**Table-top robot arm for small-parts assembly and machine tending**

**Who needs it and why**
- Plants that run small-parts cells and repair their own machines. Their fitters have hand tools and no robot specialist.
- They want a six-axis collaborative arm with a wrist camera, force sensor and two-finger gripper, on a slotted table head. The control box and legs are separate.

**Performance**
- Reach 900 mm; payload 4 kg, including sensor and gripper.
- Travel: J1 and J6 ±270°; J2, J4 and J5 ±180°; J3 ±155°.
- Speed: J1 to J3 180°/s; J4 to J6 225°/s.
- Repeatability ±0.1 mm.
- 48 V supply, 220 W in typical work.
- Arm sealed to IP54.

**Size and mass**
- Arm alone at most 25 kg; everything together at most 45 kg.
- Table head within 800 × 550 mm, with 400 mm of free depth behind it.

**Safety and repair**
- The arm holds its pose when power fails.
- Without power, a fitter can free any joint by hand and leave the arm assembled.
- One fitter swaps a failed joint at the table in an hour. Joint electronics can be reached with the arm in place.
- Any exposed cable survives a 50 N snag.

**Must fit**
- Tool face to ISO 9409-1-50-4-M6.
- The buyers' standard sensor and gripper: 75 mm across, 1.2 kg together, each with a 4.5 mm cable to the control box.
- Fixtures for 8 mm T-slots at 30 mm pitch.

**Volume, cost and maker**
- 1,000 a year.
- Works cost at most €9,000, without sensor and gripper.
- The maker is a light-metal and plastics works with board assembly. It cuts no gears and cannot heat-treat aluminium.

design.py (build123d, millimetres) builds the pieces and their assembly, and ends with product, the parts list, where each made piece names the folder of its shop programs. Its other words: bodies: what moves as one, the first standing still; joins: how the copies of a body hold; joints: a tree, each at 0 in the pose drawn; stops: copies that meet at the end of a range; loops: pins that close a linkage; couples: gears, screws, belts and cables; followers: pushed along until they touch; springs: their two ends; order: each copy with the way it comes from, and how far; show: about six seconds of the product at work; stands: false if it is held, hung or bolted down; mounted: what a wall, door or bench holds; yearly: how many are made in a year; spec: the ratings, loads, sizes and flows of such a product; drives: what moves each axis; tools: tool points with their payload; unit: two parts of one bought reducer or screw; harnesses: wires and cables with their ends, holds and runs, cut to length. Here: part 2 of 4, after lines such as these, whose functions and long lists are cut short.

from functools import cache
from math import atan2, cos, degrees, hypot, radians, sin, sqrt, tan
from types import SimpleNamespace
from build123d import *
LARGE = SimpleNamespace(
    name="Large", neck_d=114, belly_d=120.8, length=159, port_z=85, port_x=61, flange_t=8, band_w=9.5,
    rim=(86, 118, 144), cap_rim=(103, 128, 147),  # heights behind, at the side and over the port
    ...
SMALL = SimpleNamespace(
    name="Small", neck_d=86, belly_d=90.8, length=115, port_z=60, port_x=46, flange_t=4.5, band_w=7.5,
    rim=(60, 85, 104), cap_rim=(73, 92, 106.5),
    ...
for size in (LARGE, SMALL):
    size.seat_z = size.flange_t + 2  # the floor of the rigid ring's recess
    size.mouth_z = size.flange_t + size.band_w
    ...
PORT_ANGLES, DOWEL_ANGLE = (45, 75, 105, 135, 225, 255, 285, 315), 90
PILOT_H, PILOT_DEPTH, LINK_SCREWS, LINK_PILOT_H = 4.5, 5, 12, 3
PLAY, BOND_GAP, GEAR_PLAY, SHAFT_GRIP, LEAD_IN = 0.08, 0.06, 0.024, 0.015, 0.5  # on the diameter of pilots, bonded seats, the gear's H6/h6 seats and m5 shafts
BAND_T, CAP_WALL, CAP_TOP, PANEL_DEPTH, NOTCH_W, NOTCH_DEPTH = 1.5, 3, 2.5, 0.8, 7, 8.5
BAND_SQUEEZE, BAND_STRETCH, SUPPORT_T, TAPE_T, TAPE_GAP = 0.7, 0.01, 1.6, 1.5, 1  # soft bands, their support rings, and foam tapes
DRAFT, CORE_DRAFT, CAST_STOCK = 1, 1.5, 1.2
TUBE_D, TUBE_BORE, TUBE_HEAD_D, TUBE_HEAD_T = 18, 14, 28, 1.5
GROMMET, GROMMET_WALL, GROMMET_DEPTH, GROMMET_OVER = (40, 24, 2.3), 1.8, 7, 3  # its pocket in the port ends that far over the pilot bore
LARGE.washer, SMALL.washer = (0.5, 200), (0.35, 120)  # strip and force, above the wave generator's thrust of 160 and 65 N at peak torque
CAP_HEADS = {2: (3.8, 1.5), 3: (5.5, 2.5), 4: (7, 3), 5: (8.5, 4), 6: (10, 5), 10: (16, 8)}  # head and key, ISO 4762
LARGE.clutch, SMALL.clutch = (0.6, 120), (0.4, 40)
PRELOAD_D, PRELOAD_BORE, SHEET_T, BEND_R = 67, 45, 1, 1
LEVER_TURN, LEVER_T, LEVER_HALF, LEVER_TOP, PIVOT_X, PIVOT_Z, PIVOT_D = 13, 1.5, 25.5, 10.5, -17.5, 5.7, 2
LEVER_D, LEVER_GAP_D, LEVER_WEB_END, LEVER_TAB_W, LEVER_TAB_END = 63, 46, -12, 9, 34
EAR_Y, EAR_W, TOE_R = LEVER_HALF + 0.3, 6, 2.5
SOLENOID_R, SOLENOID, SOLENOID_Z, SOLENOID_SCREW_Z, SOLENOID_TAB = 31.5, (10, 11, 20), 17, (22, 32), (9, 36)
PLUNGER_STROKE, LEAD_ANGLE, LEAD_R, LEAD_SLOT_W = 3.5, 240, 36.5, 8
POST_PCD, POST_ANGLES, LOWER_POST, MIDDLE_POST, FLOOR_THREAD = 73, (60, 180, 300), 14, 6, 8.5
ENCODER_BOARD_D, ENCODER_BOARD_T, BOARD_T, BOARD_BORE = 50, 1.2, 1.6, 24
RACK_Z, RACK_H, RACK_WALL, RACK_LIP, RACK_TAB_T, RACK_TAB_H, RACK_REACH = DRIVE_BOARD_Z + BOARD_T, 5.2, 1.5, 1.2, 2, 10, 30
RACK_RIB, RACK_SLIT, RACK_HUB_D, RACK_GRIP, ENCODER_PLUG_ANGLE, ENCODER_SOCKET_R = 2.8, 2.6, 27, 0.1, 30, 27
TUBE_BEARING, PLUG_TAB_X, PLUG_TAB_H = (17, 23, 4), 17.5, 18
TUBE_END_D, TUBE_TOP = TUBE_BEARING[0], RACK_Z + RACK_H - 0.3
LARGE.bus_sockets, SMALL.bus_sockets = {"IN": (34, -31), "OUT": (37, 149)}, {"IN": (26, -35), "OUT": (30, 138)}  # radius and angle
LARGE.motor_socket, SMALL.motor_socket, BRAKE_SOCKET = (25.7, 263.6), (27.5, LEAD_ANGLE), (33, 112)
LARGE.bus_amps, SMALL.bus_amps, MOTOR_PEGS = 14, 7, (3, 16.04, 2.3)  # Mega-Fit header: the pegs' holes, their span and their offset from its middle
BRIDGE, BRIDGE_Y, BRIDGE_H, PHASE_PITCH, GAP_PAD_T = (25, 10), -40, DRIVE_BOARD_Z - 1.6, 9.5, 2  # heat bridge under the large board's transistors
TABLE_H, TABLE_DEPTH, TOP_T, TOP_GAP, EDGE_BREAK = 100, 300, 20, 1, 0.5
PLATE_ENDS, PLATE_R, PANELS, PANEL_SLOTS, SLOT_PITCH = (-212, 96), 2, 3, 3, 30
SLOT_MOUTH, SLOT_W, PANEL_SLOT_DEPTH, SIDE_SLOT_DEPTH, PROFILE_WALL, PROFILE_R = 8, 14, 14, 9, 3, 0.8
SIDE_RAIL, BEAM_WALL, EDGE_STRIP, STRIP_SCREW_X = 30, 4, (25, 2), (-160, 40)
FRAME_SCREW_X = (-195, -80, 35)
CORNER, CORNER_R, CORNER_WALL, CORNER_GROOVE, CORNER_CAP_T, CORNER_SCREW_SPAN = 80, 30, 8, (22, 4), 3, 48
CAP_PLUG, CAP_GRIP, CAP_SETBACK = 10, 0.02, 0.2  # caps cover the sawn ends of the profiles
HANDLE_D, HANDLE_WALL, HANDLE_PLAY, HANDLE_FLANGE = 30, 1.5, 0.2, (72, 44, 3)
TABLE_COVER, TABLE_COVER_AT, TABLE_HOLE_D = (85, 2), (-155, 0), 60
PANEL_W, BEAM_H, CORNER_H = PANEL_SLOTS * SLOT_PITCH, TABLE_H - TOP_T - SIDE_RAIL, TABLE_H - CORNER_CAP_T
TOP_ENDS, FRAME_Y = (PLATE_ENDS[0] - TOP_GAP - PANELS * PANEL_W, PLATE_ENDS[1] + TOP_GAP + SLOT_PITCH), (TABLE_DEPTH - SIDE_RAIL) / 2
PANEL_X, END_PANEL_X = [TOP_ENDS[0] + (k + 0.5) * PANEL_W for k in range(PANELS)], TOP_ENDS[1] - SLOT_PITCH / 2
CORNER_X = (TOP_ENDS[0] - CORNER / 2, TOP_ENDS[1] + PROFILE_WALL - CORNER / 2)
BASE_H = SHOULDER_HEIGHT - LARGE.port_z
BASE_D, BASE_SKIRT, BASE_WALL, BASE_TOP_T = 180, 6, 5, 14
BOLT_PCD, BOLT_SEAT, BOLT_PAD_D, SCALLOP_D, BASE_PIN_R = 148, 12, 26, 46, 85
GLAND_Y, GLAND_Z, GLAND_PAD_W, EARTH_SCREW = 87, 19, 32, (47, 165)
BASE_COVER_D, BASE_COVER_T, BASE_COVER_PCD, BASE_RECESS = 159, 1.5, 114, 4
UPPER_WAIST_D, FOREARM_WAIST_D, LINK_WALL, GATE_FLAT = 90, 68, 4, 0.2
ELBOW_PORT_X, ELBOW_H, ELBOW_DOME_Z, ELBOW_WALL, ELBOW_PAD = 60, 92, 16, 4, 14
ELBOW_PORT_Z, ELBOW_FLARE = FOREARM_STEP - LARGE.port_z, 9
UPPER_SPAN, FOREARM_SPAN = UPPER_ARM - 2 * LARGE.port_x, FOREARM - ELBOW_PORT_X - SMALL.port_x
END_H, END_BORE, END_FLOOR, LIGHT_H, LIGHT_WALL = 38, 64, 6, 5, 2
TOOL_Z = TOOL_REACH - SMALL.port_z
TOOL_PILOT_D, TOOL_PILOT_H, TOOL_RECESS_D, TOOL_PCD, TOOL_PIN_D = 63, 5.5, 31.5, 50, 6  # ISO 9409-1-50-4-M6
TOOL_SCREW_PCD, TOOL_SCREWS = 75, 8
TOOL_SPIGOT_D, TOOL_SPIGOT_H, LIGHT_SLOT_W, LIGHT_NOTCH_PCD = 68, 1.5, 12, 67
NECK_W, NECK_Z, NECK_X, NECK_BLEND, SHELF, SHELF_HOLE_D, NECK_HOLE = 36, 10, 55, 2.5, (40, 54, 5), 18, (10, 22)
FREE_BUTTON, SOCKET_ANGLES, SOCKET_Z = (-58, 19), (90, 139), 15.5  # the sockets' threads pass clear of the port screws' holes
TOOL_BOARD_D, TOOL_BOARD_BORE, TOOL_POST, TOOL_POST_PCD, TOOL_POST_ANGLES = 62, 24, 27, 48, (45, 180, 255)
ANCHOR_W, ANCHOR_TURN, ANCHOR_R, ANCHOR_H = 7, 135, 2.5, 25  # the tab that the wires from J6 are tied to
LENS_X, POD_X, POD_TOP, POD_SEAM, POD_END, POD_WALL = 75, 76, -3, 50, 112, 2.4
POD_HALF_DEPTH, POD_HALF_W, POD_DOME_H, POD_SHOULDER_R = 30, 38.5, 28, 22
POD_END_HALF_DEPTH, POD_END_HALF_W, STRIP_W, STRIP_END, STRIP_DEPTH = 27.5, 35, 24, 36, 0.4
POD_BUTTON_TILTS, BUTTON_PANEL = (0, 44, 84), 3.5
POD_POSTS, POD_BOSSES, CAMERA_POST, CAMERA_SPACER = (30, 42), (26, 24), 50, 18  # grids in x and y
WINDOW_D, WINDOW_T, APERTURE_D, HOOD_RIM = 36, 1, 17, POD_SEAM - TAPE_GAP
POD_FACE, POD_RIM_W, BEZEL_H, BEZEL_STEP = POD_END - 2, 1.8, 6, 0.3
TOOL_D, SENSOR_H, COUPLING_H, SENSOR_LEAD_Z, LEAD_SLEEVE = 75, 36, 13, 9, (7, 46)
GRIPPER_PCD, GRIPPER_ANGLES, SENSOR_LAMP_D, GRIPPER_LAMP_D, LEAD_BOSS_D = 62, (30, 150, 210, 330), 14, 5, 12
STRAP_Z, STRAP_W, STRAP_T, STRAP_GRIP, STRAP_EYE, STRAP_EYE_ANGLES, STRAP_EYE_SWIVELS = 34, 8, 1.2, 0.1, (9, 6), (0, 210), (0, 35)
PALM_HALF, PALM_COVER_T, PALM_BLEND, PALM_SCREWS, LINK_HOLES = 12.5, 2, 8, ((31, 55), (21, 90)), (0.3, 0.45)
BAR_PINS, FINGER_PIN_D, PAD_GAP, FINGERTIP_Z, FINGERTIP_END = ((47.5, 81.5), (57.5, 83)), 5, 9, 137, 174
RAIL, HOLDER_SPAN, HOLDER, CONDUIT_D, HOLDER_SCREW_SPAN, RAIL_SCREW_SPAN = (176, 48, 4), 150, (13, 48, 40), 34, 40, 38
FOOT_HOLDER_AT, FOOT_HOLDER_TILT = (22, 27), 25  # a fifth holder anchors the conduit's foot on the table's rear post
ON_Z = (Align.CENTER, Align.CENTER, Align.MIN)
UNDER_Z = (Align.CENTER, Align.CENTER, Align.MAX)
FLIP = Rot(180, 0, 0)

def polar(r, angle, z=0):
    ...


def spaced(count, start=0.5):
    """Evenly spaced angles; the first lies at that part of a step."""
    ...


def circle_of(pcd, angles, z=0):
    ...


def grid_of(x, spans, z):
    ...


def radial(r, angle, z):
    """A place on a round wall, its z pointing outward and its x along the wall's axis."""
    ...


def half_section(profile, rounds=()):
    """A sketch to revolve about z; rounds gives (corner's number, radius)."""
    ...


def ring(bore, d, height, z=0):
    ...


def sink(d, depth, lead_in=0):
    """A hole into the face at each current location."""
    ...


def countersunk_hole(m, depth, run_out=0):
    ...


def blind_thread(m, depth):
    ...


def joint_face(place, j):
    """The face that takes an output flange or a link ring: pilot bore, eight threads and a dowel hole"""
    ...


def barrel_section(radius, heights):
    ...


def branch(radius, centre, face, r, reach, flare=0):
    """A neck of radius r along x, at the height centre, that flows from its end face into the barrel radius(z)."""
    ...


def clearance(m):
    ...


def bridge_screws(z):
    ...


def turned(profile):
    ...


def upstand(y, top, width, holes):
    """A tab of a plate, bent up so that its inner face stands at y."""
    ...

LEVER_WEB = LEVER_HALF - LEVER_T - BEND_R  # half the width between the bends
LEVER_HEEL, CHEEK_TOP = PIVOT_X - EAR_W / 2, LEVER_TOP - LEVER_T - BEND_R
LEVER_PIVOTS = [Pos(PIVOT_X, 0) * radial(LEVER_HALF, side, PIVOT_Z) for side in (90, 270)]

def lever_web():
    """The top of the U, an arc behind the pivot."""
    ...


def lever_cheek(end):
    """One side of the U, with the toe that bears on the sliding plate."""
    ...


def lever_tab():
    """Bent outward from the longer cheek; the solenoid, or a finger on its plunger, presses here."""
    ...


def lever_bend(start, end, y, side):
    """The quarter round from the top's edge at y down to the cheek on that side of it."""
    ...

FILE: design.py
def make_brake_lever():
    top = Plane.XY.offset(LEVER_TOP - LEVER_T)
    with BuildPart() as part:
        extrude(top * lever_web(), LEVER_T, dir=(0, 0, 1))
        for side, end in ((1, TOE_R + LEVER_TAB_W), (-1, TOE_R + 1)):
            add(lever_bend(LEVER_HEEL, LEVER_WEB_END, side * LEVER_WEB, side))
            extrude(Plane.XZ.offset(-side * LEVER_HALF) * lever_cheek(end), LEVER_T, dir=(0, -side, 0))
        add(lever_bend(TOE_R, TOE_R + LEVER_TAB_W, LEVER_HALF + BEND_R, -1))
        extrude(top * Pos(0, LEVER_HALF + BEND_R) * lever_tab(), LEVER_T, dir=(0, 0, 1))
        with Locations(LEVER_PIVOTS):
            sink(PIVOT_D + 0.1, LEVER_T)
    return part.part


def make_solenoid():
    with BuildPart() as part:
        Box(*SOLENOID, align=ON_Z)
        with Locations((0, 0, 1)):  # open frame round the coil
            Box(SOLENOID[0], SOLENOID[1] - 4, SOLENOID[2] - 2, align=ON_Z, mode=Mode.SUBTRACT)
        Cylinder(4.6, SOLENOID[2], align=ON_Z)
        Hole(2.05)
        with Locations([radial(SOLENOID[1] / 2, 90, z - SOLENOID_Z) for z in SOLENOID_SCREW_Z]):
            sink(2, 3)
    return part.part


def make_plunger():
    with BuildPart() as part:
        Cylinder(2, SOLENOID_Z + SOLENOID[2] - LEVER_TOP, align=ON_Z)
        fillet(part.edges().sort_by(Axis.Z)[0], 1.9)
    return part.part


# ---------------------------------------------------------------- boards and rack
def encoder_board_outline():
    with BuildSketch() as outline:
        Circle(ENCODER_BOARD_D / 2)
        with Locations(circle_of(POST_PCD - 16, POST_ANGLES)):
            SlotCenterToCenter(16, 8)
        with Locations(circle_of(2 * ENCODER_SOCKET_R - 6, (ENCODER_PLUG_ANGLE,))):  # the socket's tongue, ending just short of the drive board's notch
            RectangleRounded(14, 14, 1)
        Circle(TUBE_D / 2 + 0.5, mode=Mode.SUBTRACT)
    return outline.sketch


def drive_board_outline(j):
    with BuildSketch() as outline:
        Circle(j.chamber_d / 2 - 0.5)
        with Locations((RACK_REACH + 20, 0)):  # harness from the port
            RectangleRounded(40, j.window_w, 3, mode=Mode.SUBTRACT)
        with Locations((j.port_x - GROMMET_DEPTH - 0.5, 0)):
            Rectangle(GROMMET_DEPTH, j.chamber_d, align=(Align.MIN, Align.CENTER), mode=Mode.SUBTRACT)
        with Locations((0, SOLENOID_R + 3)):
            RectangleRounded(SOLENOID[0] + 2, SOLENOID[1] + 8, 1, mode=Mode.SUBTRACT)
        with Locations(circle_of(2 * LEAD_R + 6, (LEAD_ANGLE,))):
            RectangleRounded(12, LEAD_SLOT_W, 2, mode=Mode.SUBTRACT)
        with Locations(circle_of(2 * LEAD_R + 3, (ENCODER_PLUG_ANGLE,))):
            RectangleRounded(13, 10, 2, mode=Mode.SUBTRACT)
        if j is LARGE:
            with Locations(circle_of(j.cap_pcd + 4, j.cap_angles)):
                Circle(6, mode=Mode.SUBTRACT)
        Circle(BOARD_BORE / 2, mode=Mode.SUBTRACT)
    return outline.sketch


def board(outline, thickness, holes):
    with BuildPart() as part:
        extrude(outline, thickness)
        with Locations(holes):
            Hole(1.6)
    return part.part


def make_encoder_board():
    return board(encoder_board_outline(), ENCODER_BOARD_T, circle_of(POST_PCD, POST_ANGLES))


def make_large_drive_board():
    with BuildPart() as part:
        add(board(drive_board_outline(LARGE), BOARD_T, circle_of(POST_PCD, POST_ANGLES)))
        with Locations(Pos(polar(*LARGE.motor_socket)) * Pos(0, MOTOR_PEGS[2])), GridLocations(MOTOR_PEGS[1], 0, 2, 1):
            Hole(MOTOR_PEGS[0] / 2)
    return part.part


def make_small_drive_board():
    return board(drive_board_outline(SMALL), BOARD_T, circle_of(POST_PCD, POST_ANGLES))


def make_heat_bridge():
    """It leads the heat of the large board's transistors into the housing's floor."""
    with BuildPart() as part:
        with Locations((0, BRIDGE_Y)):
            Box(*BRIDGE, BRIDGE_H, align=ON_Z)
        with Locations(bridge_screws(BRIDGE_H)):
            countersunk_hole(3, BRIDGE_H)
    return part.part


def make_gap_pad():
    with BuildPart() as part:
        Box(*BRIDGE, GAP_PAD_T, align=ON_Z)
    return part.part


RACK_TABS = circle_of(TUBE_BORE - 0.6 + RACK_TAB_T, (60,)) + circle_of(2 * RACK_REACH - RACK_TAB_T - 0.2, (0,))


def make_cable_rack():
    """Its hub grips the centre tube's rear bearing. The two harnesses, and the plug pair of the camera's line, are tied to its tabs."""
    hub, seat, shoulder = RACK_HUB_D / 2, (TUBE_BEARING[1] - RACK_GRIP) / 2, TUBE_TOP - RACK_Z
    foot, web, top = shoulder - TUBE_BEARING[2], RACK_H - RACK_WALL, RACK_H + RACK_LIP
    with BuildPart() as part:
        with BuildSketch(Plane.XY.offset(web)):
            with Locations(circle_of(POST_PCD / 2, POST_ANGLES)):
                Rectangle(POST_PCD / 2, 4)
            Rectangle(RACK_REACH, 5, align=(Align.MIN, Align.CENTER))
            with Locations(circle_of(POST_PCD, POST_ANGLES)):
                Circle(3.5)
            Circle(hub - 1, mode=Mode.SUBTRACT)
        extrude(amount=RACK_WALL)
        with Locations(circle_of(POST_PCD, POST_ANGLES)):
            Cone(3.2, 3.3, web, align=ON_Z)
            Hole(1.65)
        revolve(half_section([(seat, foot, 0.3), (hub - 0.1, foot), (hub, web), (hub, RACK_H), (hub - 0.5, top), (TUBE_BORE / 2 - 0.4, top, LEAD_IN),
                              (TUBE_BORE / 2 - 0.6, RACK_H), (seat - 1, RACK_H), (seat - 0.9, shoulder), (seat, shoulder)]), Axis.Z)  # the lip keeps the wires off the tube's edge
        with BuildSketch(Plane.XY.offset(RACK_H)):
            with Locations(circle_of(POST_PCD / 2 + 4, POST_ANGLES)):  # ribs on the arms
                SlotOverall(POST_PCD / 2 - 13, RACK_WALL)
            with Locations((RACK_REACH / 2 + 3.5, 0)):
                SlotOverall(RACK_REACH - 9, RACK_WALL)
        extrude(amount=RACK_RIB, taper=2 * DRAFT)
        for tabs, height in ((RACK_TABS, RACK_TAB_H), (Pos(PLUG_TAB_X, 0) * Rot(0, 0, 90), PLUG_TAB_H)):
            with BuildSketch(Plane.XY.offset(RACK_H)):
                with Locations(tabs):
                    RectangleRounded(RACK_TAB_T, 4, 0.6)
            extrude(amount=height, taper=DRAFT)
        with Locations(circle_of(TUBE_END_D, (240,), RACK_H)):  # with the bearing pushed out, the wires slip out here, so the board is changed with the plugs on
            Box(hub, RACK_SLIT, 2 * RACK_H, mode=Mode.SUBTRACT)
    return part.part


# ---------------------------------------------------------------- base
BOLTS = circle_of(BOLT_PCD, spaced(4))
SCALLOPS = circle_of(BOLT_PCD - BOLT_PAD_D + SCALLOP_D, spaced(4))
BASE_PINS = circle_of(2 * BASE_PIN_R, (0, 180))
EARTH_SEAT = Pos(polar(*EARTH_SCREW, BASE_H - BASE_TOP_T)) * FLIP  # on the bare ceiling


def base_blank(stock=0):
    """The cast cone with its scallops and the gland's pad; stock lies on its top, its bottom and the pad."""
    top, foot = LARGE.neck_d / 2 + 0.5, BASE_D / 2
    with BuildPart() as blank:
        with BuildSketch(Plane.XZ) as section:
            with BuildLine():
                flank = ThreePointArc((foot - 0.3, BASE_SKIRT), ((foot + top) / 2 - 1.5, (BASE_H + BASE_SKIRT) / 2), (top, BASE_H))
                Polyline(flank @ 1, (top - 1, BASE_H + 2), (0, BASE_H + 2), (0, -2), (foot + 0.1, -2), flank @ 0)
            make_face()
            fillet(section.vertices().sort_by_distance((foot, BASE_SKIRT))[0], 5)
        revolve(axis=Axis.Z)
        with BuildSketch(Plane.XZ.offset(-foot)) as pad:
            Trapezoid(GLAND_PAD_W + 2, GLAND_Z + GLAND_PAD_W / 2, 87, align=(Align.CENTER, Align.MIN))
            fillet(pad.vertices().group_by(Axis.Y)[-1], GLAND_PAD_W / 2 - 2)
        extrude(amount=27)
        split(bisect_by=Plane((0, GLAND_Y + 1.5 * stock, 0), z_dir=(0, -1, -stock / 50)))
        with BuildSketch(Plane.XY.offset(BOLT_SEAT + 1)):
            with Locations(SCALLOPS):
                Circle(SCALLOP_D / 2)
        extrude(amount=BASE_H, taper=-CORE_DRAFT, mode=Mode.SUBTRACT)
        add(base_room(), mode=Mode.SUBTRACT)
        with Locations((0, 0, -stock)):
            Cylinder(BASE_D, BASE_H + 2 * stock, align=ON_Z, mode=Mode.INTERSECT)
    return blank.part


def base_cover_outline(gap=0):
    with BuildSketch() as outline:
        Circle(BASE_COVER_D / 2 + gap)
        with Locations(circle_of(BOLT_PCD + 2, spaced(4))):
            Circle(BOLT_PAD_D / 2 - gap, mode=Mode.SUBTRACT)
        fillet(outline.vertices().filter_by(lambda v: abs(v.Y) > 1 and hypot(v.X, v.Y) > BOLT_PCD / 2), 2)
    return outline.sketch


def base_room():
    """The hollow under the top, and four pockets between the bolts' ribs"""
    ceiling, hub = BASE_H - BASE_TOP_T, LARGE.port_pcd / 2 - 8
    with BuildPart() as room:
        revolve(half_section([(0, -3), (BASE_COVER_D / 2 - 2.5, -3), (BASE_COVER_D / 2 - 3, 14), (59, ceiling), (0, ceiling)], [(3, 4)]), Axis.Z)
        with BuildSketch(Plane.XY.offset(-3)):
            with Locations(SCALLOPS):
                SlotCenterToCenter(8, SCALLOP_D + 2 * BASE_WALL)
            with Locations((0, GLAND_Y + 4)):
                RectangleRounded(GLAND_PAD_W, 32, 4)
        extrude(amount=BASE_H, taper=-CORE_DRAFT, mode=Mode.SUBTRACT)
        revolve(half_section([(0, ceiling - 1), (hub, ceiling - 1), (hub - 3, BASE_H - PILOT_DEPTH - 3), (LARGE.pilot_d / 2 - 4, BASE_H - PILOT_DEPTH - 3),
                              (LARGE.pilot_d / 2 - 4.5, BASE_H + 3), (0, BASE_H + 3)], [(2, 3)]), Axis.Z)
        extrude(Plane.XY.offset(BASE_RECESS) * base_cover_outline(0.5), BASE_RECESS + 3, dir=(0, 0, -1), taper=-3)
    return room.part


def make_base():
    with BuildPart() as part:
        add(base_blank())
        joint_face(Pos(0, 0, BASE_H), LARGE)
        with Locations(circle_of(BOLT_PCD, spaced(4), BOLT_SEAT + 1)):
            sink(22, 1)
            sink(clearance(10), BOLT_SEAT + 1)
        with Locations(radial(GLAND_Y, 90, GLAND_Z)):  # M20 x 1.5
            sink(20, 22)
        with Locations(EARTH_SEAT):
            blind_thread(4, 9)
        with Locations(FLIP):
            with Locations(BASE_PINS):
                sink(6.1, 7)
            with Locations(circle_of(BASE_COVER_PCD, spaced(4), -BASE_RECESS)):
                blind_thread(3, 6)
    return part.part


def make_base_cover():
    with BuildPart() as part:
        with BuildSketch():
            add(base_cover_outline())
            with Locations(circle_of(BASE_COVER_PCD, spaced(4))):
                Circle(clearance(3) / 2, mode=Mode.SUBTRACT)
        extrude(amount=BASE_COVER_T)
    return part.part


def make_cable_gland():
    with BuildPart() as part:
        revolve(half_section([(5, -9), (10, -9, 0.5), (10, 0), (11, 0), (11, 19), (7.5, 24), (5, 24)]), Axis.Z)
        for z, height in ((0, 4), (8, 9)):
            with BuildSketch(Plane.XY.offset(z)):
                RegularPolygon(12, 6, major_radius=False)
                Circle(10, mode=Mode.SUBTRACT)
            extrude(amount=height)
    return part.part


# ---------------------------------------------------------------- table
FRAME_SIDES = [Pos(0, side * FRAME_Y) for side in (-1, 1)]
FRAME_SCREWS = [Pos(x, 0) * FLIP for x in FRAME_SCREW_X]
PANEL_SCREWS = [side * Pos(0, 0, TOP_T - PANEL_SLOT_DEPTH) for side in FRAME_SIDES]
PANEL_THREADS = [Pos(x, 0, SIDE_RAIL) for x in (*PANEL_X, END_PANEL_X)]
STRIP_THREADS = [Pos(x, 0) * radial(TABLE_DEPTH / 2, angle, TOP_T / 2) for angle in (270, 90) for x in STRIP_SCREW_X]
CORNER_SCREW_X = (-CORNER_SCREW_SPAN / 2, CORNER_SCREW_SPAN / 2)
CORNER_THREADS = [Pos(x, 0) * radial(CORNER / 2, 270, z) for x in CORNER_SCREW_X for z in (BEAM_H / 2, CORNER_H - BEAM_H / 2)]
BEAM_HOLES = [Pos(x + step, 0) * radial(SIDE_RAIL / 2, 90, BEAM_H / 2) for x in CORNER_X for step in CORNER_SCREW_X]
HOLDER_SCREWS = circle_of(HOLDER_SCREW_SPAN, (90, 270))
FOOT_HOLDER_SEAT = Pos(0, *FOOT_HOLDER_AT) * radial(CORNER / 2, 180, 0) * Rot(0, 0, 90 - FOOT_HOLDER_TILT)
FOOT_HOLDER_THREADS = [FOOT_HOLDER_SEAT * spot for spot in HOLDER_SCREWS]


def make_table_plate():
    with BuildPart() as part:
        with Locations((sum(PLATE_ENDS) / 2, 0)):
            Box(PLATE_ENDS[1] - PLATE_ENDS[0], TABLE_DEPTH, TOP_T, align=ON_Z)
        fillet(part.edges().filter_by(Axis.Z), PLATE_R)
        with Locations((*TABLE_COVER_AT, TOP_T)):
            sink(TABLE_HOLE_D, TOP_T)
        with Locations(BOLTS):
            Hole(5)
        with Locations(BASE_PINS):
            Hole(3)
        chamfer(part.edges().filter_by(Plane.XY), EDGE_BREAK)
        with Locations(FRAME_SIDES), Locations(FRAME_SCREWS):
            blind_thread(6, 14)
        with Locations(STRIP_THREADS):
            blind_thread(5, 12)
    return part.part


def make_table_cover():
    r, collar = TABLE_COVER[0] / 2, TABLE_HOLE_D / 2 - 0.2
    return turned([(0, 0), (collar - 1.5, 0), (collar - 1.5, -10), (collar, -10, LEAD_IN), (collar, 0), (r, 0), (r, TABLE_COVER[1], 1), (0, TABLE_COVER[1])])


def t_slot(depth):
    """The section of a T-slot that opens toward +y at the origin."""
    with BuildSketch() as slot:
        Rectangle(SLOT_MOUTH, depth, align=(Align.CENTER, Align.MAX))
        with Locations((0, -PROFILE_WALL)):
            Rectangle(SLOT_W, depth - PROFILE_WALL, align=(Align.CENTER, Align.MAX))
    return slot.sketch


def panel_section(slots):
    with BuildSketch() as section:
        with Locations((0, TOP_T)):
            Rectangle(slots * SLOT_PITCH - 0.2, PROFILE_WALL, align=(Align.CENTER, Align.MAX))
            with GridLocations(SLOT_PITCH, 0, slots, 1):
                Rectangle(SLOT_W + 2 * PROFILE_WALL, TOP_T, align=(Align.CENTER, Align.MAX))
                add(t_slot(PANEL_SLOT_DEPTH), mode=Mode.SUBTRACT)
        fillet(section.vertices(), PROFILE_R)
    return section.sketch


def slotted_panel(slots):
    """It lies across the side rails, and is screwed to them through the floor of its middle slot."""
    with BuildPart() as part:
        extrude(Plane.XZ * panel_section(slots), TABLE_DEPTH / 2, both=True)
        with Locations(PANEL_SCREWS):
            sink(clearance(4), TOP_T)
    return part.part


def make_table_panel():
    return slotted_panel(PANEL_SLOTS)


def make_table_end_panel():
    return slotted_panel(1)


def side_rail_section():
    with BuildSketch() as section:
        Rectangle(SIDE_RAIL, SIDE_RAIL, align=(Align.CENTER, Align.MIN))
        with Locations([Pos(side * SIDE_RAIL / 2, SIDE_RAIL / 2) * Rot(0, 0, -90 * side) for side in (-1, 1)]):
            add(t_slot(SIDE_SLOT_DEPTH), mode=Mode.SUBTRACT)
        fillet(section.vertices(), PROFILE_R)
    return section.sketch


def make_table_rail():
    with BuildPart() as part:
        extrude(Plane.YZ.offset(TOP_ENDS[0]) * side_rail_section(), TOP_ENDS[1] - TOP_ENDS[0], dir=(1, 0, 0))
        with Locations(FRAME_SCREWS):
            sink(clearance(6), SIDE_RAIL)
        with Locations(PANEL_THREADS):
            blind_thread(4, 12)
    return part.part


BEAM_ENDS = (CORNER_X[0] - CORNER / 2 + PROFILE_WALL, TOP_ENDS[1])


def make_table_beam():
    """A box tube under each side rail. The frame screws' heads lie inside it."""
    with BuildPart() as part:
        with BuildSketch(Plane.YZ.offset(BEAM_ENDS[0])):
            with Locations((0, BEAM_H / 2)):
                RectangleRounded(SIDE_RAIL, BEAM_H, PROFILE_R)
                Rectangle(SIDE_RAIL - 2 * BEAM_WALL, BEAM_H - 2 * BEAM_WALL, mode=Mode.SUBTRACT)
        extrude(amount=BEAM_ENDS[1] - BEAM_ENDS[0])
        with Locations(FRAME_SCREWS):
            sink(clearance(6), BEAM_H)
            sink(CAP_HEADS[6][0] + 2, BEAM_WALL)
        with Locations(BEAM_HOLES):
            sink(clearance(5), SIDE_RAIL)
    return part.part


def make_beam_cap():
    with BuildPart() as part:
        Box(BEAM_H - 2 * CAP_SETBACK, SIDE_RAIL - 2 * CAP_SETBACK, PROFILE_WALL, align=ON_Z)
        fillet(part.edges().filter_by(Axis.Z) + part.edges().group_by(Axis.Z)[-1], PROFILE_R)
        with BuildSketch():
            Rectangle(BEAM_H - 2 * (BEAM_WALL - CAP_GRIP), SIDE_RAIL - 2 * (BEAM_WALL - CAP_GRIP))
            Rectangle(BEAM_H - 3 * BEAM_WALL, SIDE_RAIL - 3 * BEAM_WALL, mode=Mode.SUBTRACT)
        extrude(amount=-CAP_PLUG)
    return part.part


def make_rail_cap():
    """Its two pegs stick in the rail's slots."""
    with BuildPart() as part:
        Box(SIDE_RAIL - 2 * CAP_SETBACK, SIDE_RAIL - 2 * CAP_SETBACK, PROFILE_WALL, align=ON_Z)
        fillet(part.edges().filter_by(Axis.Z) + part.edges().group_by(Axis.Z)[-1], PROFILE_R)
        with BuildSketch():
            with GridLocations(0, SIDE_RAIL - SIDE_SLOT_DEPTH - PROFILE_WALL, 1, 2):
                RectangleRounded(SLOT_W + 2 * CAP_GRIP, SIDE_SLOT_DEPTH - PROFILE_WALL + 2 * CAP_GRIP, PROFILE_R)
        extrude(amount=-CAP_PLUG)
    return part.part


def corner_outline(inset=0):
    """A square whose outer corner is round."""
    with BuildSketch() as outline:
        Rectangle(CORNER - 2 * inset, CORNER - 2 * inset)
        *square, outer = outline.vertices().sort_by(Axis((0, 0, 0), (1, 1, 0)))
        fillet(square, 2)
        fillet(outline.vertices().sort_by_distance(outer)[0], CORNER_R - inset)
    return outline.sketch


def corner_section():
    along, depth = CORNER_GROOVE[0] - CORNER / 2, CORNER_GROOVE[1]
    with BuildSketch() as section:
        add(corner_outline())
        add(corner_outline(CORNER_WALL), mode=Mode.SUBTRACT)
        with Locations((along, CORNER / 2), (CORNER / 2, along)):
            RectangleRounded(2 * depth, 2 * depth, PROFILE_R, mode=Mode.SUBTRACT)
    return section.sketch


def make_table_post():
    """Either end may be up: the lower threads take the beam, the upper ones the handle's flange."""
    with BuildPart() as part:
        extrude(corner_section(), CORNER_H, dir=(0, 0, 1))
        with Locations(CORNER_THREADS):
            sink(5, CORNER_WALL)
        with Locations(FOOT_HOLDER_THREADS):
            sink(3, CORNER_WALL)
    return part.part


def make_post_cap():
    with BuildPart() as part:
        extrude(corner_outline(), CORNER_CAP_T, dir=(0, 0, 1))
        chamfer(part.edges().group_by(Axis.Z)[-1], 2 * EDGE_BREAK)
        extrude(corner_outline(CORNER_WALL - CAP_GRIP) - corner_outline(CORNER_WALL + 2), CAP_PLUG, dir=(0, 0, -1))
    return part.part


def make_table_handle():
    return ring(HANDLE_D - 2 * HANDLE_WALL, HANDLE_D, TABLE_DEPTH - 2 * HANDLE_PLAY, HANDLE_PLAY)


def handle_flange_outline():
    with BuildSketch() as outline:
        RectangleRounded(*HANDLE_FLANGE[:2], 2)
        Circle((HANDLE_D + HANDLE_PLAY) / 2, mode=Mode.SUBTRACT)
        with GridLocations(CORNER_SCREW_SPAN, 0, 2, 1):
            Circle(clearance(5) / 2, mode=Mode.SUBTRACT)
    return outline.sketch


def make_handle_flange():
    with BuildPart() as part:
        extrude(handle_flange_outline(), HANDLE_FLANGE[2])
    return part.part


STRIP_ENDS = (CORNER_X[0] + CORNER / 2 + EDGE_BREAK, CORNER_X[1] - CORNER / 2 - EDGE_BREAK)
STRIP_HOLES = [Pos(x, -TOP_T / 2, EDGE_STRIP[1]) for x in STRIP_SCREW_X]


def make_edge_strip():
    """It covers the open ends of the slots."""
    with BuildPart() as part:
        with BuildSketch(Plane.YZ.offset(STRIP_ENDS[0])):
            RectangleRounded(*EDGE_STRIP, PROFILE_R, align=(Align.MAX, Align.MIN))
        extrude(amount=STRIP_ENDS[1] - STRIP_ENDS[0])
        with Locations(STRIP_HOLES):
            sink(clearance(5), EDGE_STRIP[1])
    return part.part


# ---------------------------------------------------------------- links
def link_ring_profile(j):
    pilot, spigot, top = (j.pilot_d - PLAY) / 2, (j.spigot_d - PLAY / 2) / 2, j.spigot_h
    return [(pilot - 2.5, -LINK_PILOT_H, 1), (pilot, -LINK_PILOT_H, LEAD_IN), (pilot, 0), (spigot, 0, 0.3), (spigot, top, 0.8),
            (j.link_bore / 2, top, LEAD_IN), (j.link_bore / 2, 2.5), (pilot - 2.5, 2.5, 1)]


def link_ring(j):
    """Screwed to a port; the link's tube slides over it up to the port's face, and is screwed under the seam band"""
    with BuildPart() as part:
        revolve(half_section(link_ring_profile(j)), Axis.Z)
        with Locations(circle_of(j.port_pcd, PORT_ANGLES, j.spigot_h)):
            sink(clearance(j.port_screw[0]), j.spigot_h)
        with BuildSketch(Plane.XY.offset(j.link_seat)):  # the heads lie in slots that open outward
            with Locations(circle_of(j.spigot_d, PORT_ANGLES)):
                SlotCenterToCenter(j.spigot_d - j.port_pcd, 2 * j.port_screw[0])
        extrude(amount=j.spigot_h, mode=Mode.SUBTRACT)
        with Locations(Pos(polar(j.port_pcd / 2, DOWEL_ANGLE)) * FLIP):
            sink(j.dowel[0] + 0.1, j.dowel[1] / 2)
        with Locations([radial(j.spigot_d / 2, angle, j.link_screw_z) for angle in spaced(LINK_SCREWS, 0)]):
            sink(j.link_screw[0], (j.spigot_d - j.link_bore) / 2 + 1)
    return part.part


def make_large_link_ring():
    return link_ring(LARGE)


def make_small_link_ring():
    return link_ring(SMALL)


def link_radius(j, waist_d, span):
    """The waisted outline of a link, from the port face at z = 0."""
    half = span / 2 - j.link_collar - j.band_w
    swell = lambda z: (hypot(0.4, (z - span / 2) / half) - 0.4) / (hypot(0.4, 1) - 0.4)
    return lambda z: (waist_d + (j.neck_d - waist_d) * swell(z)) / 2


def link_core(j, waist_d, span):
    radius, past = link_radius(j, waist_d, span), CAST_STOCK + 1
    with BuildPart() as core:
        revolve(barrel_section(lambda z: radius(z) - LINK_WALL, [(span + 2 * past) * k / 12 - past for k in range(13)]), Axis.Z)
        Cylinder(j.spigot_d / 2 - 1.5, 3 * span, mode=Mode.INTERSECT)
    return core.part


def link_outside(j, waist_d, span):
    with BuildPart() as body:
        revolve(barrel_section(link_radius(j, waist_d, span), [span * k / 12 for k in range(13)]).rotate(Axis.Z, 165), Axis.Z)
    return body.part


def link_ends(span):
    return [Pos(), Pos(0, 0, span) * FLIP]


def link_screws(j):
    return [radial(j.neck_d / 2 - BAND_T, angle, j.link_screw_z) for angle in spaced(LINK_SCREWS, 0)]

def band_seat(j):
    """What is turned off a link's end: a collar of full wall stays beyond the band's groove, so the screws stand 2.7 diameters from the end."""
    out, seat, shoulder = j.neck_d / 2, j.neck_d / 2 - BAND_T, j.link_collar + j.band_w
    return [(out - 0.3, 0), (out, 0.3), (out, j.link_collar), (seat, j.link_collar), (seat, shoulder), (j.belly_d, shoulder), (j.belly_d, 0)]


def link_tube(j, waist_d, span):
    with BuildPart() as part:
        add(link_outside(j, waist_d, span))
        add(link_core(j, waist_d, span), mode=Mode.SUBTRACT)
        with BuildSketch(Plane(radial(waist_d / 2 - GATE_FLAT, 0, span / 2))):  # the gate is milled off here, under the clamp
            SlotCenterToCenter(4, 20)
        extrude(amount=5, mode=Mode.SUBTRACT)
        with Locations(link_ends(span)):
            add(turned(band_seat(j)), mode=Mode.SUBTRACT)
            with Locations(FLIP):
                sink(j.spigot_d, j.spigot_h + 1, LEAD_IN)
            with Locations(link_screws(j)):
                countersunk_hole(j.link_screw[0], 5, 0.9)  # it grazes the groove's walls
    return part.part


def make_upper_arm():
    return link_tube(LARGE, UPPER_WAIST_D, UPPER_SPAN)


def make_forearm():
    return link_tube(SMALL, FOREARM_WAIST_D, FOREARM_SPAN)


ELBOW_PORT = radial(ELBOW_PORT_X, 0, ELBOW_PORT_Z)


def elbow_radius(z):
    return LARGE.neck_d / 2 * sqrt(max(1 - (max(z - ELBOW_DOME_Z, 0) / (ELBOW_H - ELBOW_DOME_Z)) ** 2, 0))


def elbow_dome(inset, foot):
    r = LARGE.neck_d / 2 - inset
    with BuildSketch(Plane.XZ) as section:
        with Locations((0, ELBOW_DOME_Z)):
            Ellipse(r, ELBOW_H - ELBOW_DOME_Z - inset)
            Rectangle(2 * r, ELBOW_H, align=(Align.MAX, Align.MIN), mode=Mode.INTERSECT)
            Rectangle(r, ELBOW_DOME_Z - foot, align=Align.MAX)
    return section.sketch


def elbow_blank():
    with BuildPart() as blank:
        revolve(elbow_dome(0, -20), Axis.Z)
        add(branch(elbow_radius, ELBOW_PORT_Z, ELBOW_PORT_X + CAST_STOCK, SMALL.neck_d / 2, 30, ELBOW_FLARE))
        split(bisect_by=Plane.XY.offset(-CAST_STOCK))
    return blank.part


def elbow_core(past=2):
    """The hollow between the two thick faces, and the openings through them"""
    with BuildPart() as core:
        revolve(elbow_dome(ELBOW_WALL, ELBOW_PAD), Axis.Z)
        with Locations(radial(0, 0, ELBOW_PORT_Z)):
            Cylinder(SMALL.neck_d / 2 - ELBOW_WALL + 0.5, ELBOW_PORT_X, align=ON_Z)
        split(bisect_by=Plane.XY.offset(ELBOW_PAD))
        split(bisect_by=Plane.YZ.offset(ELBOW_PORT_X - ELBOW_PAD), keep=Keep.BOTTOM)
        for place, j in ((FLIP, LARGE), (ELBOW_PORT, SMALL)):
            with Locations(place * Pos(0, 0, past)):
                Cylinder(j.pilot_d / 2 - 2, ELBOW_PAD + past + 1, align=UNDER_Z)
        with Locations((0, 0, ELBOW_PAD / 2)):
            Cone(LARGE.port_pcd / 2 - 11, LARGE.port_pcd / 2 - 7, ELBOW_PAD / 2, align=ON_Z)
    return core.part


def make_elbow_bend():
    with BuildPart() as part:
        add(elbow_blank())
        add(elbow_core(), mode=Mode.SUBTRACT)
        split(bisect_by=Plane.XY)
        split(bisect_by=Plane.YZ.offset(ELBOW_PORT_X), keep=Keep.BOTTOM)
        joint_face(FLIP, LARGE)
        joint_face(ELBOW_PORT, SMALL)
    return part.part


# ---------------------------------------------------------------- end module and camera pod
END_SEAT_R = SMALL.neck_d / 2 - 1  # spot faces of button and sockets
FREE_BUTTON_SEAT = radial(END_SEAT_R, *FREE_BUTTON)
SOCKET_SEATS = [radial(END_SEAT_R, angle, SOCKET_Z) for angle in SOCKET_ANGLES]
END_WALL_HOLES = [(*FREE_BUTTON, 16, 12, 0.75), *((angle, SOCKET_Z, 14, 8, 0.5) for angle in SOCKET_ANGLES)]  # angle, z, spot face, thread, pitch
TOOL_THREADS = circle_of(TOOL_PCD, spaced(4))
LAMP_ANGLES = spaced(TOOL_SCREWS, 0)
LIGHT_NOTCHES = circle_of(LIGHT_NOTCH_PCD, LAMP_ANGLES, END_H)  # they open the rim between each lamp and the light ring


def end_module_hollows():
    """The cup's inside, and the shelf's hole for the camera's cable"""
    with BuildPart() as hollows:
        revolve(half_section([(0, -2), (SMALL.pilot_d / 2 - 2, -2), (SMALL.pilot_d / 2 - 1.5, END_FLOOR), (END_BORE / 2 - 1.5, END_FLOOR),
                              (END_BORE / 2 + 1, END_H + 2), (0, END_H + 2)], [(3, 1.5)]), Axis.Z)
        with Locations((LENS_X, 0, END_H + 2)):
            Cone(SHELF_HOLE_D / 2, SHELF_HOLE_D / 2 + 0.4, SHELF[2] + 2, align=UNDER_Z)
    return hollows.part


def end_module_blank(stock=0):
    """A cup with the neck and the shelf that carry the camera pod."""
    r, lean = SMALL.neck_d / 2, (END_H + 4) * tan(radians(DRAFT))
    with BuildPart() as blank:
        revolve(half_section([(0, -2), (r - lean / 2, -2), (r + lean / 2, END_H + 2), (0, END_H + 2)]).rotate(Axis.Z, 180), Axis.Z)
        with BuildSketch(Plane.YZ) as neck:
            with Locations((0, END_H + 2)):
                Trapezoid(NECK_W, END_H + 2 - NECK_Z, 90 - DRAFT, rotation=180, align=(Align.CENTER, Align.MIN))
            fillet(neck.vertices().group_by(Axis.Y)[0], 8)
        extrude(amount=NECK_X + 1)
        fillet([edge for edge in blank.edges(Select.NEW) if edge.center().X > r / 2 and edge.center().Z < END_H], NECK_BLEND)
        split(bisect_by=Plane((NECK_X + 1, 0, END_H), z_dir=(-1, 0, 0.03)))
        with BuildSketch(Plane.XY.offset(END_H + 2)):
            with Locations((LENS_X, 0)):
                RectangleRounded(*SHELF[:2], 7)
        extrude(amount=-SHELF[2] - 2, taper=2)
        add(end_module_hollows(), mode=Mode.SUBTRACT)
        with Locations((0, 0, -stock)):
            Cylinder(3 * r, END_H + 2 * stock, align=ON_Z, mode=Mode.INTERSECT)
    return blank.part


def make_end_module():
    with BuildPart() as part:
        add(end_module_blank())
        joint_face(FLIP, SMALL)
        with Locations((0, 0, END_H)):
            sink(TOOL_SPIGOT_D, TOOL_SPIGOT_H + 0.5, LEAD_IN)
            with Locations(circle_of(TOOL_SCREW_PCD, spaced(TOOL_SCREWS))):
                blind_thread(3, 7.5)
        with Locations(LIGHT_NOTCHES):
            sink(LIGHT_SLOT_W, TOOL_SPIGOT_H + 0.5)
        with Locations(circle_of(TOOL_POST_PCD, TOOL_POST_ANGLES, END_FLOOR)):
            sink(3, END_FLOOR)
        with Locations(grid_of(LENS_X, POD_POSTS, END_H)):
            sink(3, SHELF[2])
        with Locations(grid_of(POD_X, POD_BOSSES, END_H)):
            sink(clearance(3), SHELF[2])
        with Locations(radial(NECK_X + 1, 0, NECK_HOLE[1])):
            sink(NECK_HOLE[0], NECK_X - 25)
        for angle, z, spot, thread, _ in END_WALL_HOLES:
            with Locations(radial(END_SEAT_R + 2, angle, z)):
                sink(spot, 2)
                sink(thread, 14)
    return part.part


def tool_flange_profile():
    collar, rim, pilot, spigot = SMALL.neck_d / 2 - LIGHT_WALL - 0.2, SMALL.neck_d / 2, (TOOL_PILOT_D - 0.03) / 2, (TOOL_SPIGOT_D - PLAY) / 2
    back, face, tip = END_H + LIGHT_H, TOOL_Z - TOOL_PILOT_H, END_H - TOOL_SPIGOT_H
    return [(0, back - 1), (spigot - 2, back - 1), (spigot - 2, tip), (spigot, tip, LEAD_IN), (spigot, END_H), (collar, END_H, LEAD_IN), (collar, back),
            (rim, back), (rim, face, 1.5), (pilot, face), (pilot, TOOL_Z, LEAD_IN), (TOOL_RECESS_D / 2, TOOL_Z, LEAD_IN),
            (TOOL_RECESS_D / 2, TOOL_Z - 6), (0, TOOL_Z - 6)]


def make_tool_flange():
    with BuildPart() as part:
        revolve(half_section(tool_flange_profile()), Axis.Z)
        with Locations((0, 0, TOOL_Z)):
            with Locations(TOOL_THREADS):
                blind_thread(6, 7.5)
            with Locations((TOOL_PCD / 2, 0)):
                sink(TOOL_PIN_D, 6)
                sink(TOOL_PIN_D - 0.2, 7)
        with Locations(circle_of(TOOL_SCREW_PCD, spaced(TOOL_SCREWS), TOOL_Z - TOOL_PILOT_H)):
            sink(6, 3.2)
            sink(clearance(3), TOOL_Z - TOOL_PILOT_H - END_H)
        with Locations(circle_of(TOOL_SCREW_PCD, LAMP_ANGLES, END_H + LIGHT_H - 1)):  # the lamps shine through these
            Box(14, LIGHT_SLOT_W, LIGHT_H + TOOL_SPIGOT_H, align=UNDER_Z, mode=Mode.SUBTRACT)
    return part.part


def tool_board_outline():
    with BuildSketch() as outline:
        Circle(TOOL_BOARD_D / 2)
        Circle(TOOL_BOARD_BORE / 2, mode=Mode.SUBTRACT)
    return outline.sketch


def make_tool_board():
    return board(tool_board_outline(), BOARD_T, circle_of(TOOL_POST_PCD, TOOL_POST_ANGLES))


ANCHOR_SPOKE, ANCHOR_TAB = Rot(0, 0, ANCHOR_TURN), (-ANCHOR_R - SHEET_T, ANCHOR_H, 5, [])


def anchor_outline():
    with BuildSketch() as outline:
        Circle((TOOL_POST_PCD + ANCHOR_W) / 2 - 0.5)
        Circle((TOOL_POST_PCD - ANCHOR_W) / 2, mode=Mode.SUBTRACT)
        with Locations(ANCHOR_SPOKE * Pos(0, ANCHOR_TAB[0] - BEND_R)):
            Rectangle(ANCHOR_TAB[2], TOOL_POST_PCD / 2 + ANCHOR_TAB[0] - BEND_R, align=(Align.CENTER, Align.MAX))
        with Locations(ANCHOR_SPOKE):  # the ring is open where the tab is cut from it
            Rectangle(ANCHOR_TAB[2] + 4, TOOL_POST_PCD, align=(Align.CENTER, Align.MIN), mode=Mode.SUBTRACT)
        fillet(outline.vertices().filter_by(lambda v: hypot(v.X, v.Y) > TOOL_BOARD_BORE / 2 and abs(v.Y) > 1), 2)
        with Locations(circle_of(TOOL_POST_PCD, TOOL_POST_ANGLES)):
            Circle(1.6, mode=Mode.SUBTRACT)
    return outline.sketch


def make_cable_anchor():
    """It lies under the tool board's posts. The wires are tied to its tab, on the axis, so that J6's twist stays off the plugs"""
    with BuildPart() as part:
        extrude(anchor_outline(), SHEET_T)
        add(ANCHOR_SPOKE * upstand(*ANCHOR_TAB))
    return part.part


def make_light_ring():
    """Milky silicone, squeezed by an eighth, so that it also seals the tool flange."""
    r, top = SMALL.neck_d / 2, LIGHT_H + BAND_SQUEEZE
    return turned([(r - LIGHT_WALL, 0), (r, 0), (r - 0.1, top), (r - LIGHT_WALL + 0.1, top)])


def pod_section(z, x, half_depth, half_width):
    """Rounded outward, and nearly flat toward the wrist."""
    points = []
    for angle in spaced(32, 16):
        c, s, _ = polar(1, angle)
        fullness = 3.3 - 0.7 * c
        reach = (abs(c) ** fullness + abs(s) ** fullness) ** (-1 / fullness)
        points.append(Vector(x + half_depth * c * reach, half_width * s * reach, z))
    return Face(Wire(Edge.make_spline(points, periodic=True, parameters=list(range(33)))))


def hood_row(angle, inset):
    """Height, half depth and half width of the hood's dome, from its foot (0) to its crown (90)."""
    c, s, _ = polar(1, angle)
    return (POD_TOP + POD_DOME_H - (POD_DOME_H - inset) * s, (POD_HALF_DEPTH - 0.9 - inset) * c,
            POD_HALF_W - 0.9 - POD_SHOULDER_R + (POD_SHOULDER_R - inset) * c)


def pod_button_seats():
    seats = []
    for tilt in POD_BUTTON_TILTS:
        z, _, y = hood_row(degrees(atan2(POD_DOME_H * cos(radians(tilt)), POD_SHOULDER_R * sin(radians(tilt)))), 0)
        seats.append(Pos(POD_X, y if tilt else 0, z) * Rot(180 + tilt, 0, 0) * Pos(0, 0, -1.2))
    return seats


@cache
def hood_body(inset, past=0):
    rows = [(POD_SEAM - rise, POD_HALF_DEPTH - inset - rise / 28, POD_HALF_W - inset - rise / 28) for rise in (-past, 4, 8, 12, 16, 22)]
    rows += [hood_row(angle, inset) for angle in (8, 22, 36, 50, 62, 73, 82)]
    with BuildPart() as body:
        loft([pod_section(z, POD_X, depth, width) for z, depth, width in rows])
    return body.part


def hood_outside():
    with BuildPart() as strip:
        with BuildSketch(Plane.XZ):
            with Locations((POD_X, 0)):
                SlotOverall(2 * STRIP_END, STRIP_W, rotation=90)
        extrude(amount=POD_HALF_W + 5, both=True)
        add(hood_body(STRIP_DEPTH), mode=Mode.SUBTRACT)
    with BuildPart() as body:
        add(hood_body(0))
        add(strip.part, mode=Mode.SUBTRACT)
        split(bisect_by=Plane.XY.offset(HOOD_RIM), keep=Keep.BOTTOM)
        for seat in pod_button_seats():
            split(bisect_by=Plane(seat), keep=Keep.BOTTOM)
    return body.part


def hood_room():
    with BuildPart() as room:
        add(hood_body(POD_WALL, 1))
        for seat in pod_button_seats():
            split(bisect_by=Plane(seat).offset(-BUTTON_PANEL), keep=Keep.BOTTOM)
        with Locations(grid_of(POD_X, POD_BOSSES, END_H - SHELF[2])):
            Cone(3.3, 2.8, END_H, align=UNDER_Z, mode=Mode.SUBTRACT)
            Cone(1.05, 1.15, 9, align=UNDER_Z)
    return room.part


def neck_slot(gap):
    """The hood slides over the neck; the lens cover's tongue shuts the rest of the slot."""
    with BuildPart() as slot:
        with BuildSketch(Plane.YZ.offset(SMALL.neck_d / 2)) as outline:
            with Locations((0, POD_SEAM + 2)):
                Trapezoid(NECK_W + 0.4 + 2 * gap, POD_SEAM + 2 - NECK_Z + gap, 90 - DRAFT, rotation=180, align=(Align.CENTER, Align.MIN))
            fillet(outline.vertices().group_by(Axis.Y)[0], 8 + gap)
        extrude(amount=15)
    return slot.part


def make_camera_hood():
    with BuildPart() as part:
        add(hood_outside())
        add(hood_room(), mode=Mode.SUBTRACT)
        add(neck_slot(TAPE_GAP), mode=Mode.SUBTRACT)
        with Locations([seat * Pos(0, 0, 1) for seat in pod_button_seats()]):
            sink(10.2, BUTTON_PANEL + 2)
    return part.part


def make_neck_tape():
    """Foam round the neck seals the hood's slot"""
    with BuildPart() as part:
        for gap, mode in ((TAPE_T, Mode.ADD), (0, Mode.SUBTRACT)):
            add(split(neck_slot(gap), Plane.XY.offset(END_H + gap), Keep.BOTTOM, Mode.PRIVATE), mode=mode)
        with Locations((NECK_X - 5, 0)):
            Box(9, 2 * NECK_W, 3 * END_H, mode=Mode.INTERSECT)
    return part.part


def make_seam_tape():
    """Foam on the hood's rim seals the pod's seam and takes up the scatter of the posts"""
    with BuildPart() as part:
        for inset, mode in ((0.2, Mode.ADD), (POD_WALL - 0.2, Mode.SUBTRACT)):
            extrude(pod_section(HOOD_RIM, POD_X, POD_HALF_DEPTH - inset, POD_HALF_W - inset), TAPE_T, dir=(0, 0, 1), mode=mode)
        add(neck_slot(TAPE_GAP), mode=Mode.SUBTRACT)
    return part.part


def lens_cover_row(z, inset):
    t = (z - POD_SEAM) / (POD_END - POD_SEAM)
    t = (2 * t + t * t) / 3
    return (z, POD_X + (LENS_X - POD_X) * t, POD_HALF_DEPTH + (POD_END_HALF_DEPTH - POD_HALF_DEPTH) * t - inset,
            POD_HALF_W + (POD_END_HALF_W - POD_HALF_W) * t - inset)


def cable_relief(foot, top, grow, lean, blend=0):
    """The hollow in the lens cover's back, which gives the tool's cables room."""
    with BuildPart() as hollow:
        revolve(half_section([(0, 0), (20 + grow, 0), (20 + grow + lean, top - foot), (0, top - foot)], [(1, blend)] if blend else ()), Axis.Z)
    return Pos(POD_X - POD_HALF_DEPTH - 14, 0, foot) * Rot(0, 0, 180) * hollow.part


@cache
def lens_cover_body(inset, start, end):
    with BuildPart() as body:
        loft([pod_section(*lens_cover_row(start + (end - start) * k / 3, inset)) for k in range(4)])
        if not inset:  # the bezel steps in at a fine seam
            loft([pod_section(*lens_cover_row(z, BEZEL_STEP)) for z in (end - 1, POD_END)])
            chamfer(body.faces().sort_by(Axis.Z)[-1].edges(), 0.5)
        add(cable_relief(POD_SEAM + 10 - inset, POD_END + 10 - inset, inset, 1.5, POD_WALL / 2 + inset), mode=Mode.SUBTRACT)
    return body.part


def lens_cover_room():
    with BuildPart() as room:
        add(lens_cover_body(POD_WALL, POD_SEAM - 1, POD_FACE - POD_WALL))
        wall, front = room.faces().sort_by(SortBy.AREA)[-1], room.faces().sort_by(Axis.Z)[-1]
        rim = [edge for face in room.faces() - [wall, front] for edge in face.edges() if edge in wall.edges() and edge.center().Z > POD_SEAM]
        fillet(rim, POD_WALL)
        fillet(room.faces().sort_by(Axis.Z)[-1].edges(), POD_WALL / 2)
    return room.part


def lens_cover_recess():
    """Window and screw heads lie sunk inside the bezel's rim."""
    with BuildPart() as recess:
        loft([pod_section(*lens_cover_row(z, POD_RIM_W + lean)) for z, lean in ((POD_FACE, 0.6), (POD_END + 1, 0))])
        add(cable_relief(POD_FACE - 1, POD_END + 2, POD_RIM_W + 1.8, -0.8), mode=Mode.SUBTRACT)
    return recess.part


def lens_cover_tongue():
    with BuildPart() as tongue:
        with BuildSketch(Plane.XY.offset(POD_SEAM)):
            with Locations((POD_X - POD_HALF_DEPTH + 1.5, 0)):
                Rectangle(1.7, NECK_W + 2 * TAPE_GAP)
        extrude(amount=END_H + TAPE_GAP - POD_SEAM, taper=DRAFT)
    return tongue.part


def make_lens_cover():
    with BuildPart() as part:
        add(lens_cover_body(0, POD_SEAM, POD_END - BEZEL_H))
        add(lens_cover_room(), mode=Mode.SUBTRACT)
        add(lens_cover_recess(), mode=Mode.SUBTRACT)
        add(lens_cover_tongue())
        with Locations((LENS_X, 0, POD_FACE)):
            sink(WINDOW_D + 0.3, WINDOW_T)
            sink(WINDOW_D - 4, POD_WALL)
        with Locations(grid_of(LENS_X, POD_POSTS, POD_FACE)):
            sink(clearance(3), POD_WALL)
    return part.part


def make_light_diffuser():
    """A milky ring on the window, over the camera's ring light."""
    return ring(APERTURE_D, WINDOW_D, WINDOW_T)


def make_camera_window():
    with BuildPart() as part:
        Cylinder(WINDOW_D / 2, WINDOW_T, align=ON_Z)
    return part.part


CAMERA_SOCKET = Pos(8, 6, -18) * FLIP


def make_camera():
    with BuildPart() as part:
        with BuildSketch():
            RectangleRounded(POD_POSTS[0] + 7, POD_POSTS[1] + 7, 3.5)
            with Locations(grid_of(0, POD_POSTS, 0)):
                Circle(1.6, mode=Mode.SUBTRACT)
        extrude(amount=BOARD_T)
        Box(32, 32, 18, align=UNDER_Z)
        with Locations(CAMERA_SOCKET):
            Box(3, 5.2, 3, align=UNDER_Z, mode=Mode.SUBTRACT)
        revolve(half_section([(0, BOARD_T), (9, BOARD_T), (9, 14), (16, 14), (16, 17), (9, 17), (9, 19), (6, 19), (5, 17), (0, 17.5)]), Axis.Z)
        with Locations(circle_of(25, spaced(8), 17)):  # ring light
            Box(3, 3, 1, align=ON_Z)
    return part.part


def make_button(d):
    r = d / 2
    return turned([(0, -10), (r, -10, 0.4), (r, 0), (r + 1.3, 0), (r + 1.3, 1.8, 0.8), (r - 1.2, 1.8), (r - 1.2, 1), (r - 1.6, 1), (r - 1.6, 2.2, 0.3), (0, 2.2)])


def make_button_nut():
    with BuildPart() as part:
        with BuildSketch():
            RegularPolygon(6, 6, major_radius=False)
            Circle(5, mode=Mode.SUBTRACT)
        extrude(amount=2)
    return part.part


def make_tool_socket():
    """M8 panel socket with its cap on."""
    with BuildPart() as part:
        Cylinder(4, 11, align=UNDER_Z)
        with BuildSketch():
            RegularPolygon(5.5, 6, major_radius=False)
        extrude(amount=6)
        with Locations((0, 0, 6)):
            Box(12, 1.2, 2, rotation=(0, 0, 45), mode=Mode.SUBTRACT)
    return part.part


# ---------------------------------------------------------------- force sensor and gripper, bought
SENSOR_CASE_SCREWS = [radial(TOOL_D / 2 - 1.8, angle, SENSOR_LEAD_Z) for angle in spaced(6, 0)]
GRIPPER_LAMP = radial(TOOL_D / 2, 0, COUPLING_H + 5)


def make_force_sensor():
    r = TOOL_D / 2
    with BuildPart() as part:
        revolve(half_section([(0, -3), (TOOL_RECESS_D / 2 - 0.02, -3, LEAD_IN), (TOOL_RECESS_D / 2 - 0.02, 0), (r, 0, 0.8), (r, 31), (r - 2, 31), (r - 2, 33),
                              (r, 33), (r, SENSOR_H, LEAD_IN), (TOOL_RECESS_D / 2, SENSOR_H, LEAD_IN), (TOOL_RECESS_D / 2, SENSOR_H - 4), (0, SENSOR_H - 4)]), Axis.Z)
        with Locations(circle_of(TOOL_PCD, spaced(4), SENSOR_H)):
            sink(clearance(6), SENSOR_H)
            sink(11, SENSOR_H - 6)
        with Locations(circle_of(TOOL_PCD, spaced(4, 0), SENSOR_H)):
            sink(6, 10)
        with Locations(Pos(TOOL_PCD / 2, 0) * FLIP):
            sink(TOOL_PIN_D + 0.1, 7)
        with Locations([place * Pos(0, 0, 2) for place in SENSOR_CASE_SCREWS]):
            sink(6.5, 2)
            sink(3, 6.5)
        with Locations(radial(r, -90, SENSOR_LEAD_Z)):
            sink(SENSOR_LAMP_D, 1)
            sink(LEAD_SLEEVE[0] - PLAY, 5)
    return part.part


def lead_collar(d):
    """A ring round the cable's sleeve."""
    bore = LEAD_SLEEVE[0] / 2 + 1.6
    return turned([(bore, -1), (d / 2, -1), (d / 2, 3, 0.6), (bore, 3)])


def make_sensor_lamp():
    return lead_collar(SENSOR_LAMP_D)


def make_gripper_lamp():
    return turned([(0, -2), (GRIPPER_LAMP_D / 2, -2), (GRIPPER_LAMP_D / 2, 0.8, 0.6), (0, 0.8)])


def make_gripper_coupling():
    with BuildPart() as part:
        revolve(half_section([(0, -3), (TOOL_RECESS_D / 2 - 0.02, -3, LEAD_IN), (TOOL_RECESS_D / 2 - 0.02, 0), (TOOL_D / 2, 0, LEAD_IN),
                              (TOOL_D / 2, COUPLING_H, 0.3), (0, COUPLING_H)]), Axis.Z)
        with Locations(circle_of(TOOL_PCD, spaced(4, 0), COUPLING_H)):
            sink(clearance(6), COUPLING_H)
            sink(11, COUPLING_H - 4)
        with Locations(circle_of(GRIPPER_PCD, GRIPPER_ANGLES, COUPLING_H)):
            sink(5, COUPLING_H - 2)
        with Locations(radial(TOOL_D / 2, -90, COUPLING_H / 2)):
            add(lead_collar(LEAD_BOSS_D))
            sink(LEAD_SLEEVE[0] - PLAY, 5)
    return part.part


def make_lead_sleeve():
    r, length = LEAD_SLEEVE[0] / 2, LEAD_SLEEVE[1]
    return turned([(0, -5), (r, -5, 0.3), (r, 0), (r + 1.5, 0), (r + 1.5, 3), (r, 3), (r, length, LEAD_IN), (0, length)])


STRAP_EYE_R = TOOL_D / 2 + STRAP_T + STRAP_EYE[0] / 2 + 0.5
STRAP_EYES = [radial(STRAP_EYE_R, angle, STRAP_Z) * Rot(90, swivel, 0) for angle, swivel in zip(STRAP_EYE_ANGLES, STRAP_EYE_SWIVELS)]


def make_cable_strap():
    """It is drawn closed, without its lock"""
    with BuildPart() as part:
        with BuildSketch(Plane.XY.offset(STRAP_Z)):
            Circle(TOOL_D / 2 + STRAP_T)
            Circle(TOOL_D / 2 - STRAP_GRIP, mode=Mode.SUBTRACT)
        extrude(amount=STRAP_W / 2, both=True)
        with Locations(STRAP_EYES):
            Cylinder(STRAP_EYE[0] / 2 + STRAP_T, STRAP_EYE[1])
            Cylinder(STRAP_EYE[0] / 2, STRAP_EYE[1], mode=Mode.SUBTRACT)
    return part.part


def finger_bar(pins, width):
    """The outline of a finger's link, through its pins, across x."""
    with BuildSketch(Plane.YZ) as outline:
        for a, b in zip(pins, pins[1:]):
            SlotCenterPoint(((a[0] + b[0]) / 2, (a[1] + b[1]) / 2), b, width)
    return outline.sketch


def pin_holes(pins, play):
    with BuildSketch(Plane.YZ) as holes:
        with Locations(*pins):
            Circle((FINGER_PIN_D + play) / 2)
    return holes.sketch


def both_sides(points):
    return [*points, *((-y, z) for y, z in reversed(points))]


def palm_screws():
    """They hold the palm's two covers, from the side away from the camera."""
    return [Pos(0, y, 0) * radial(PALM_HALF, 180, z) for y, z in both_sides(PALM_SCREWS)]
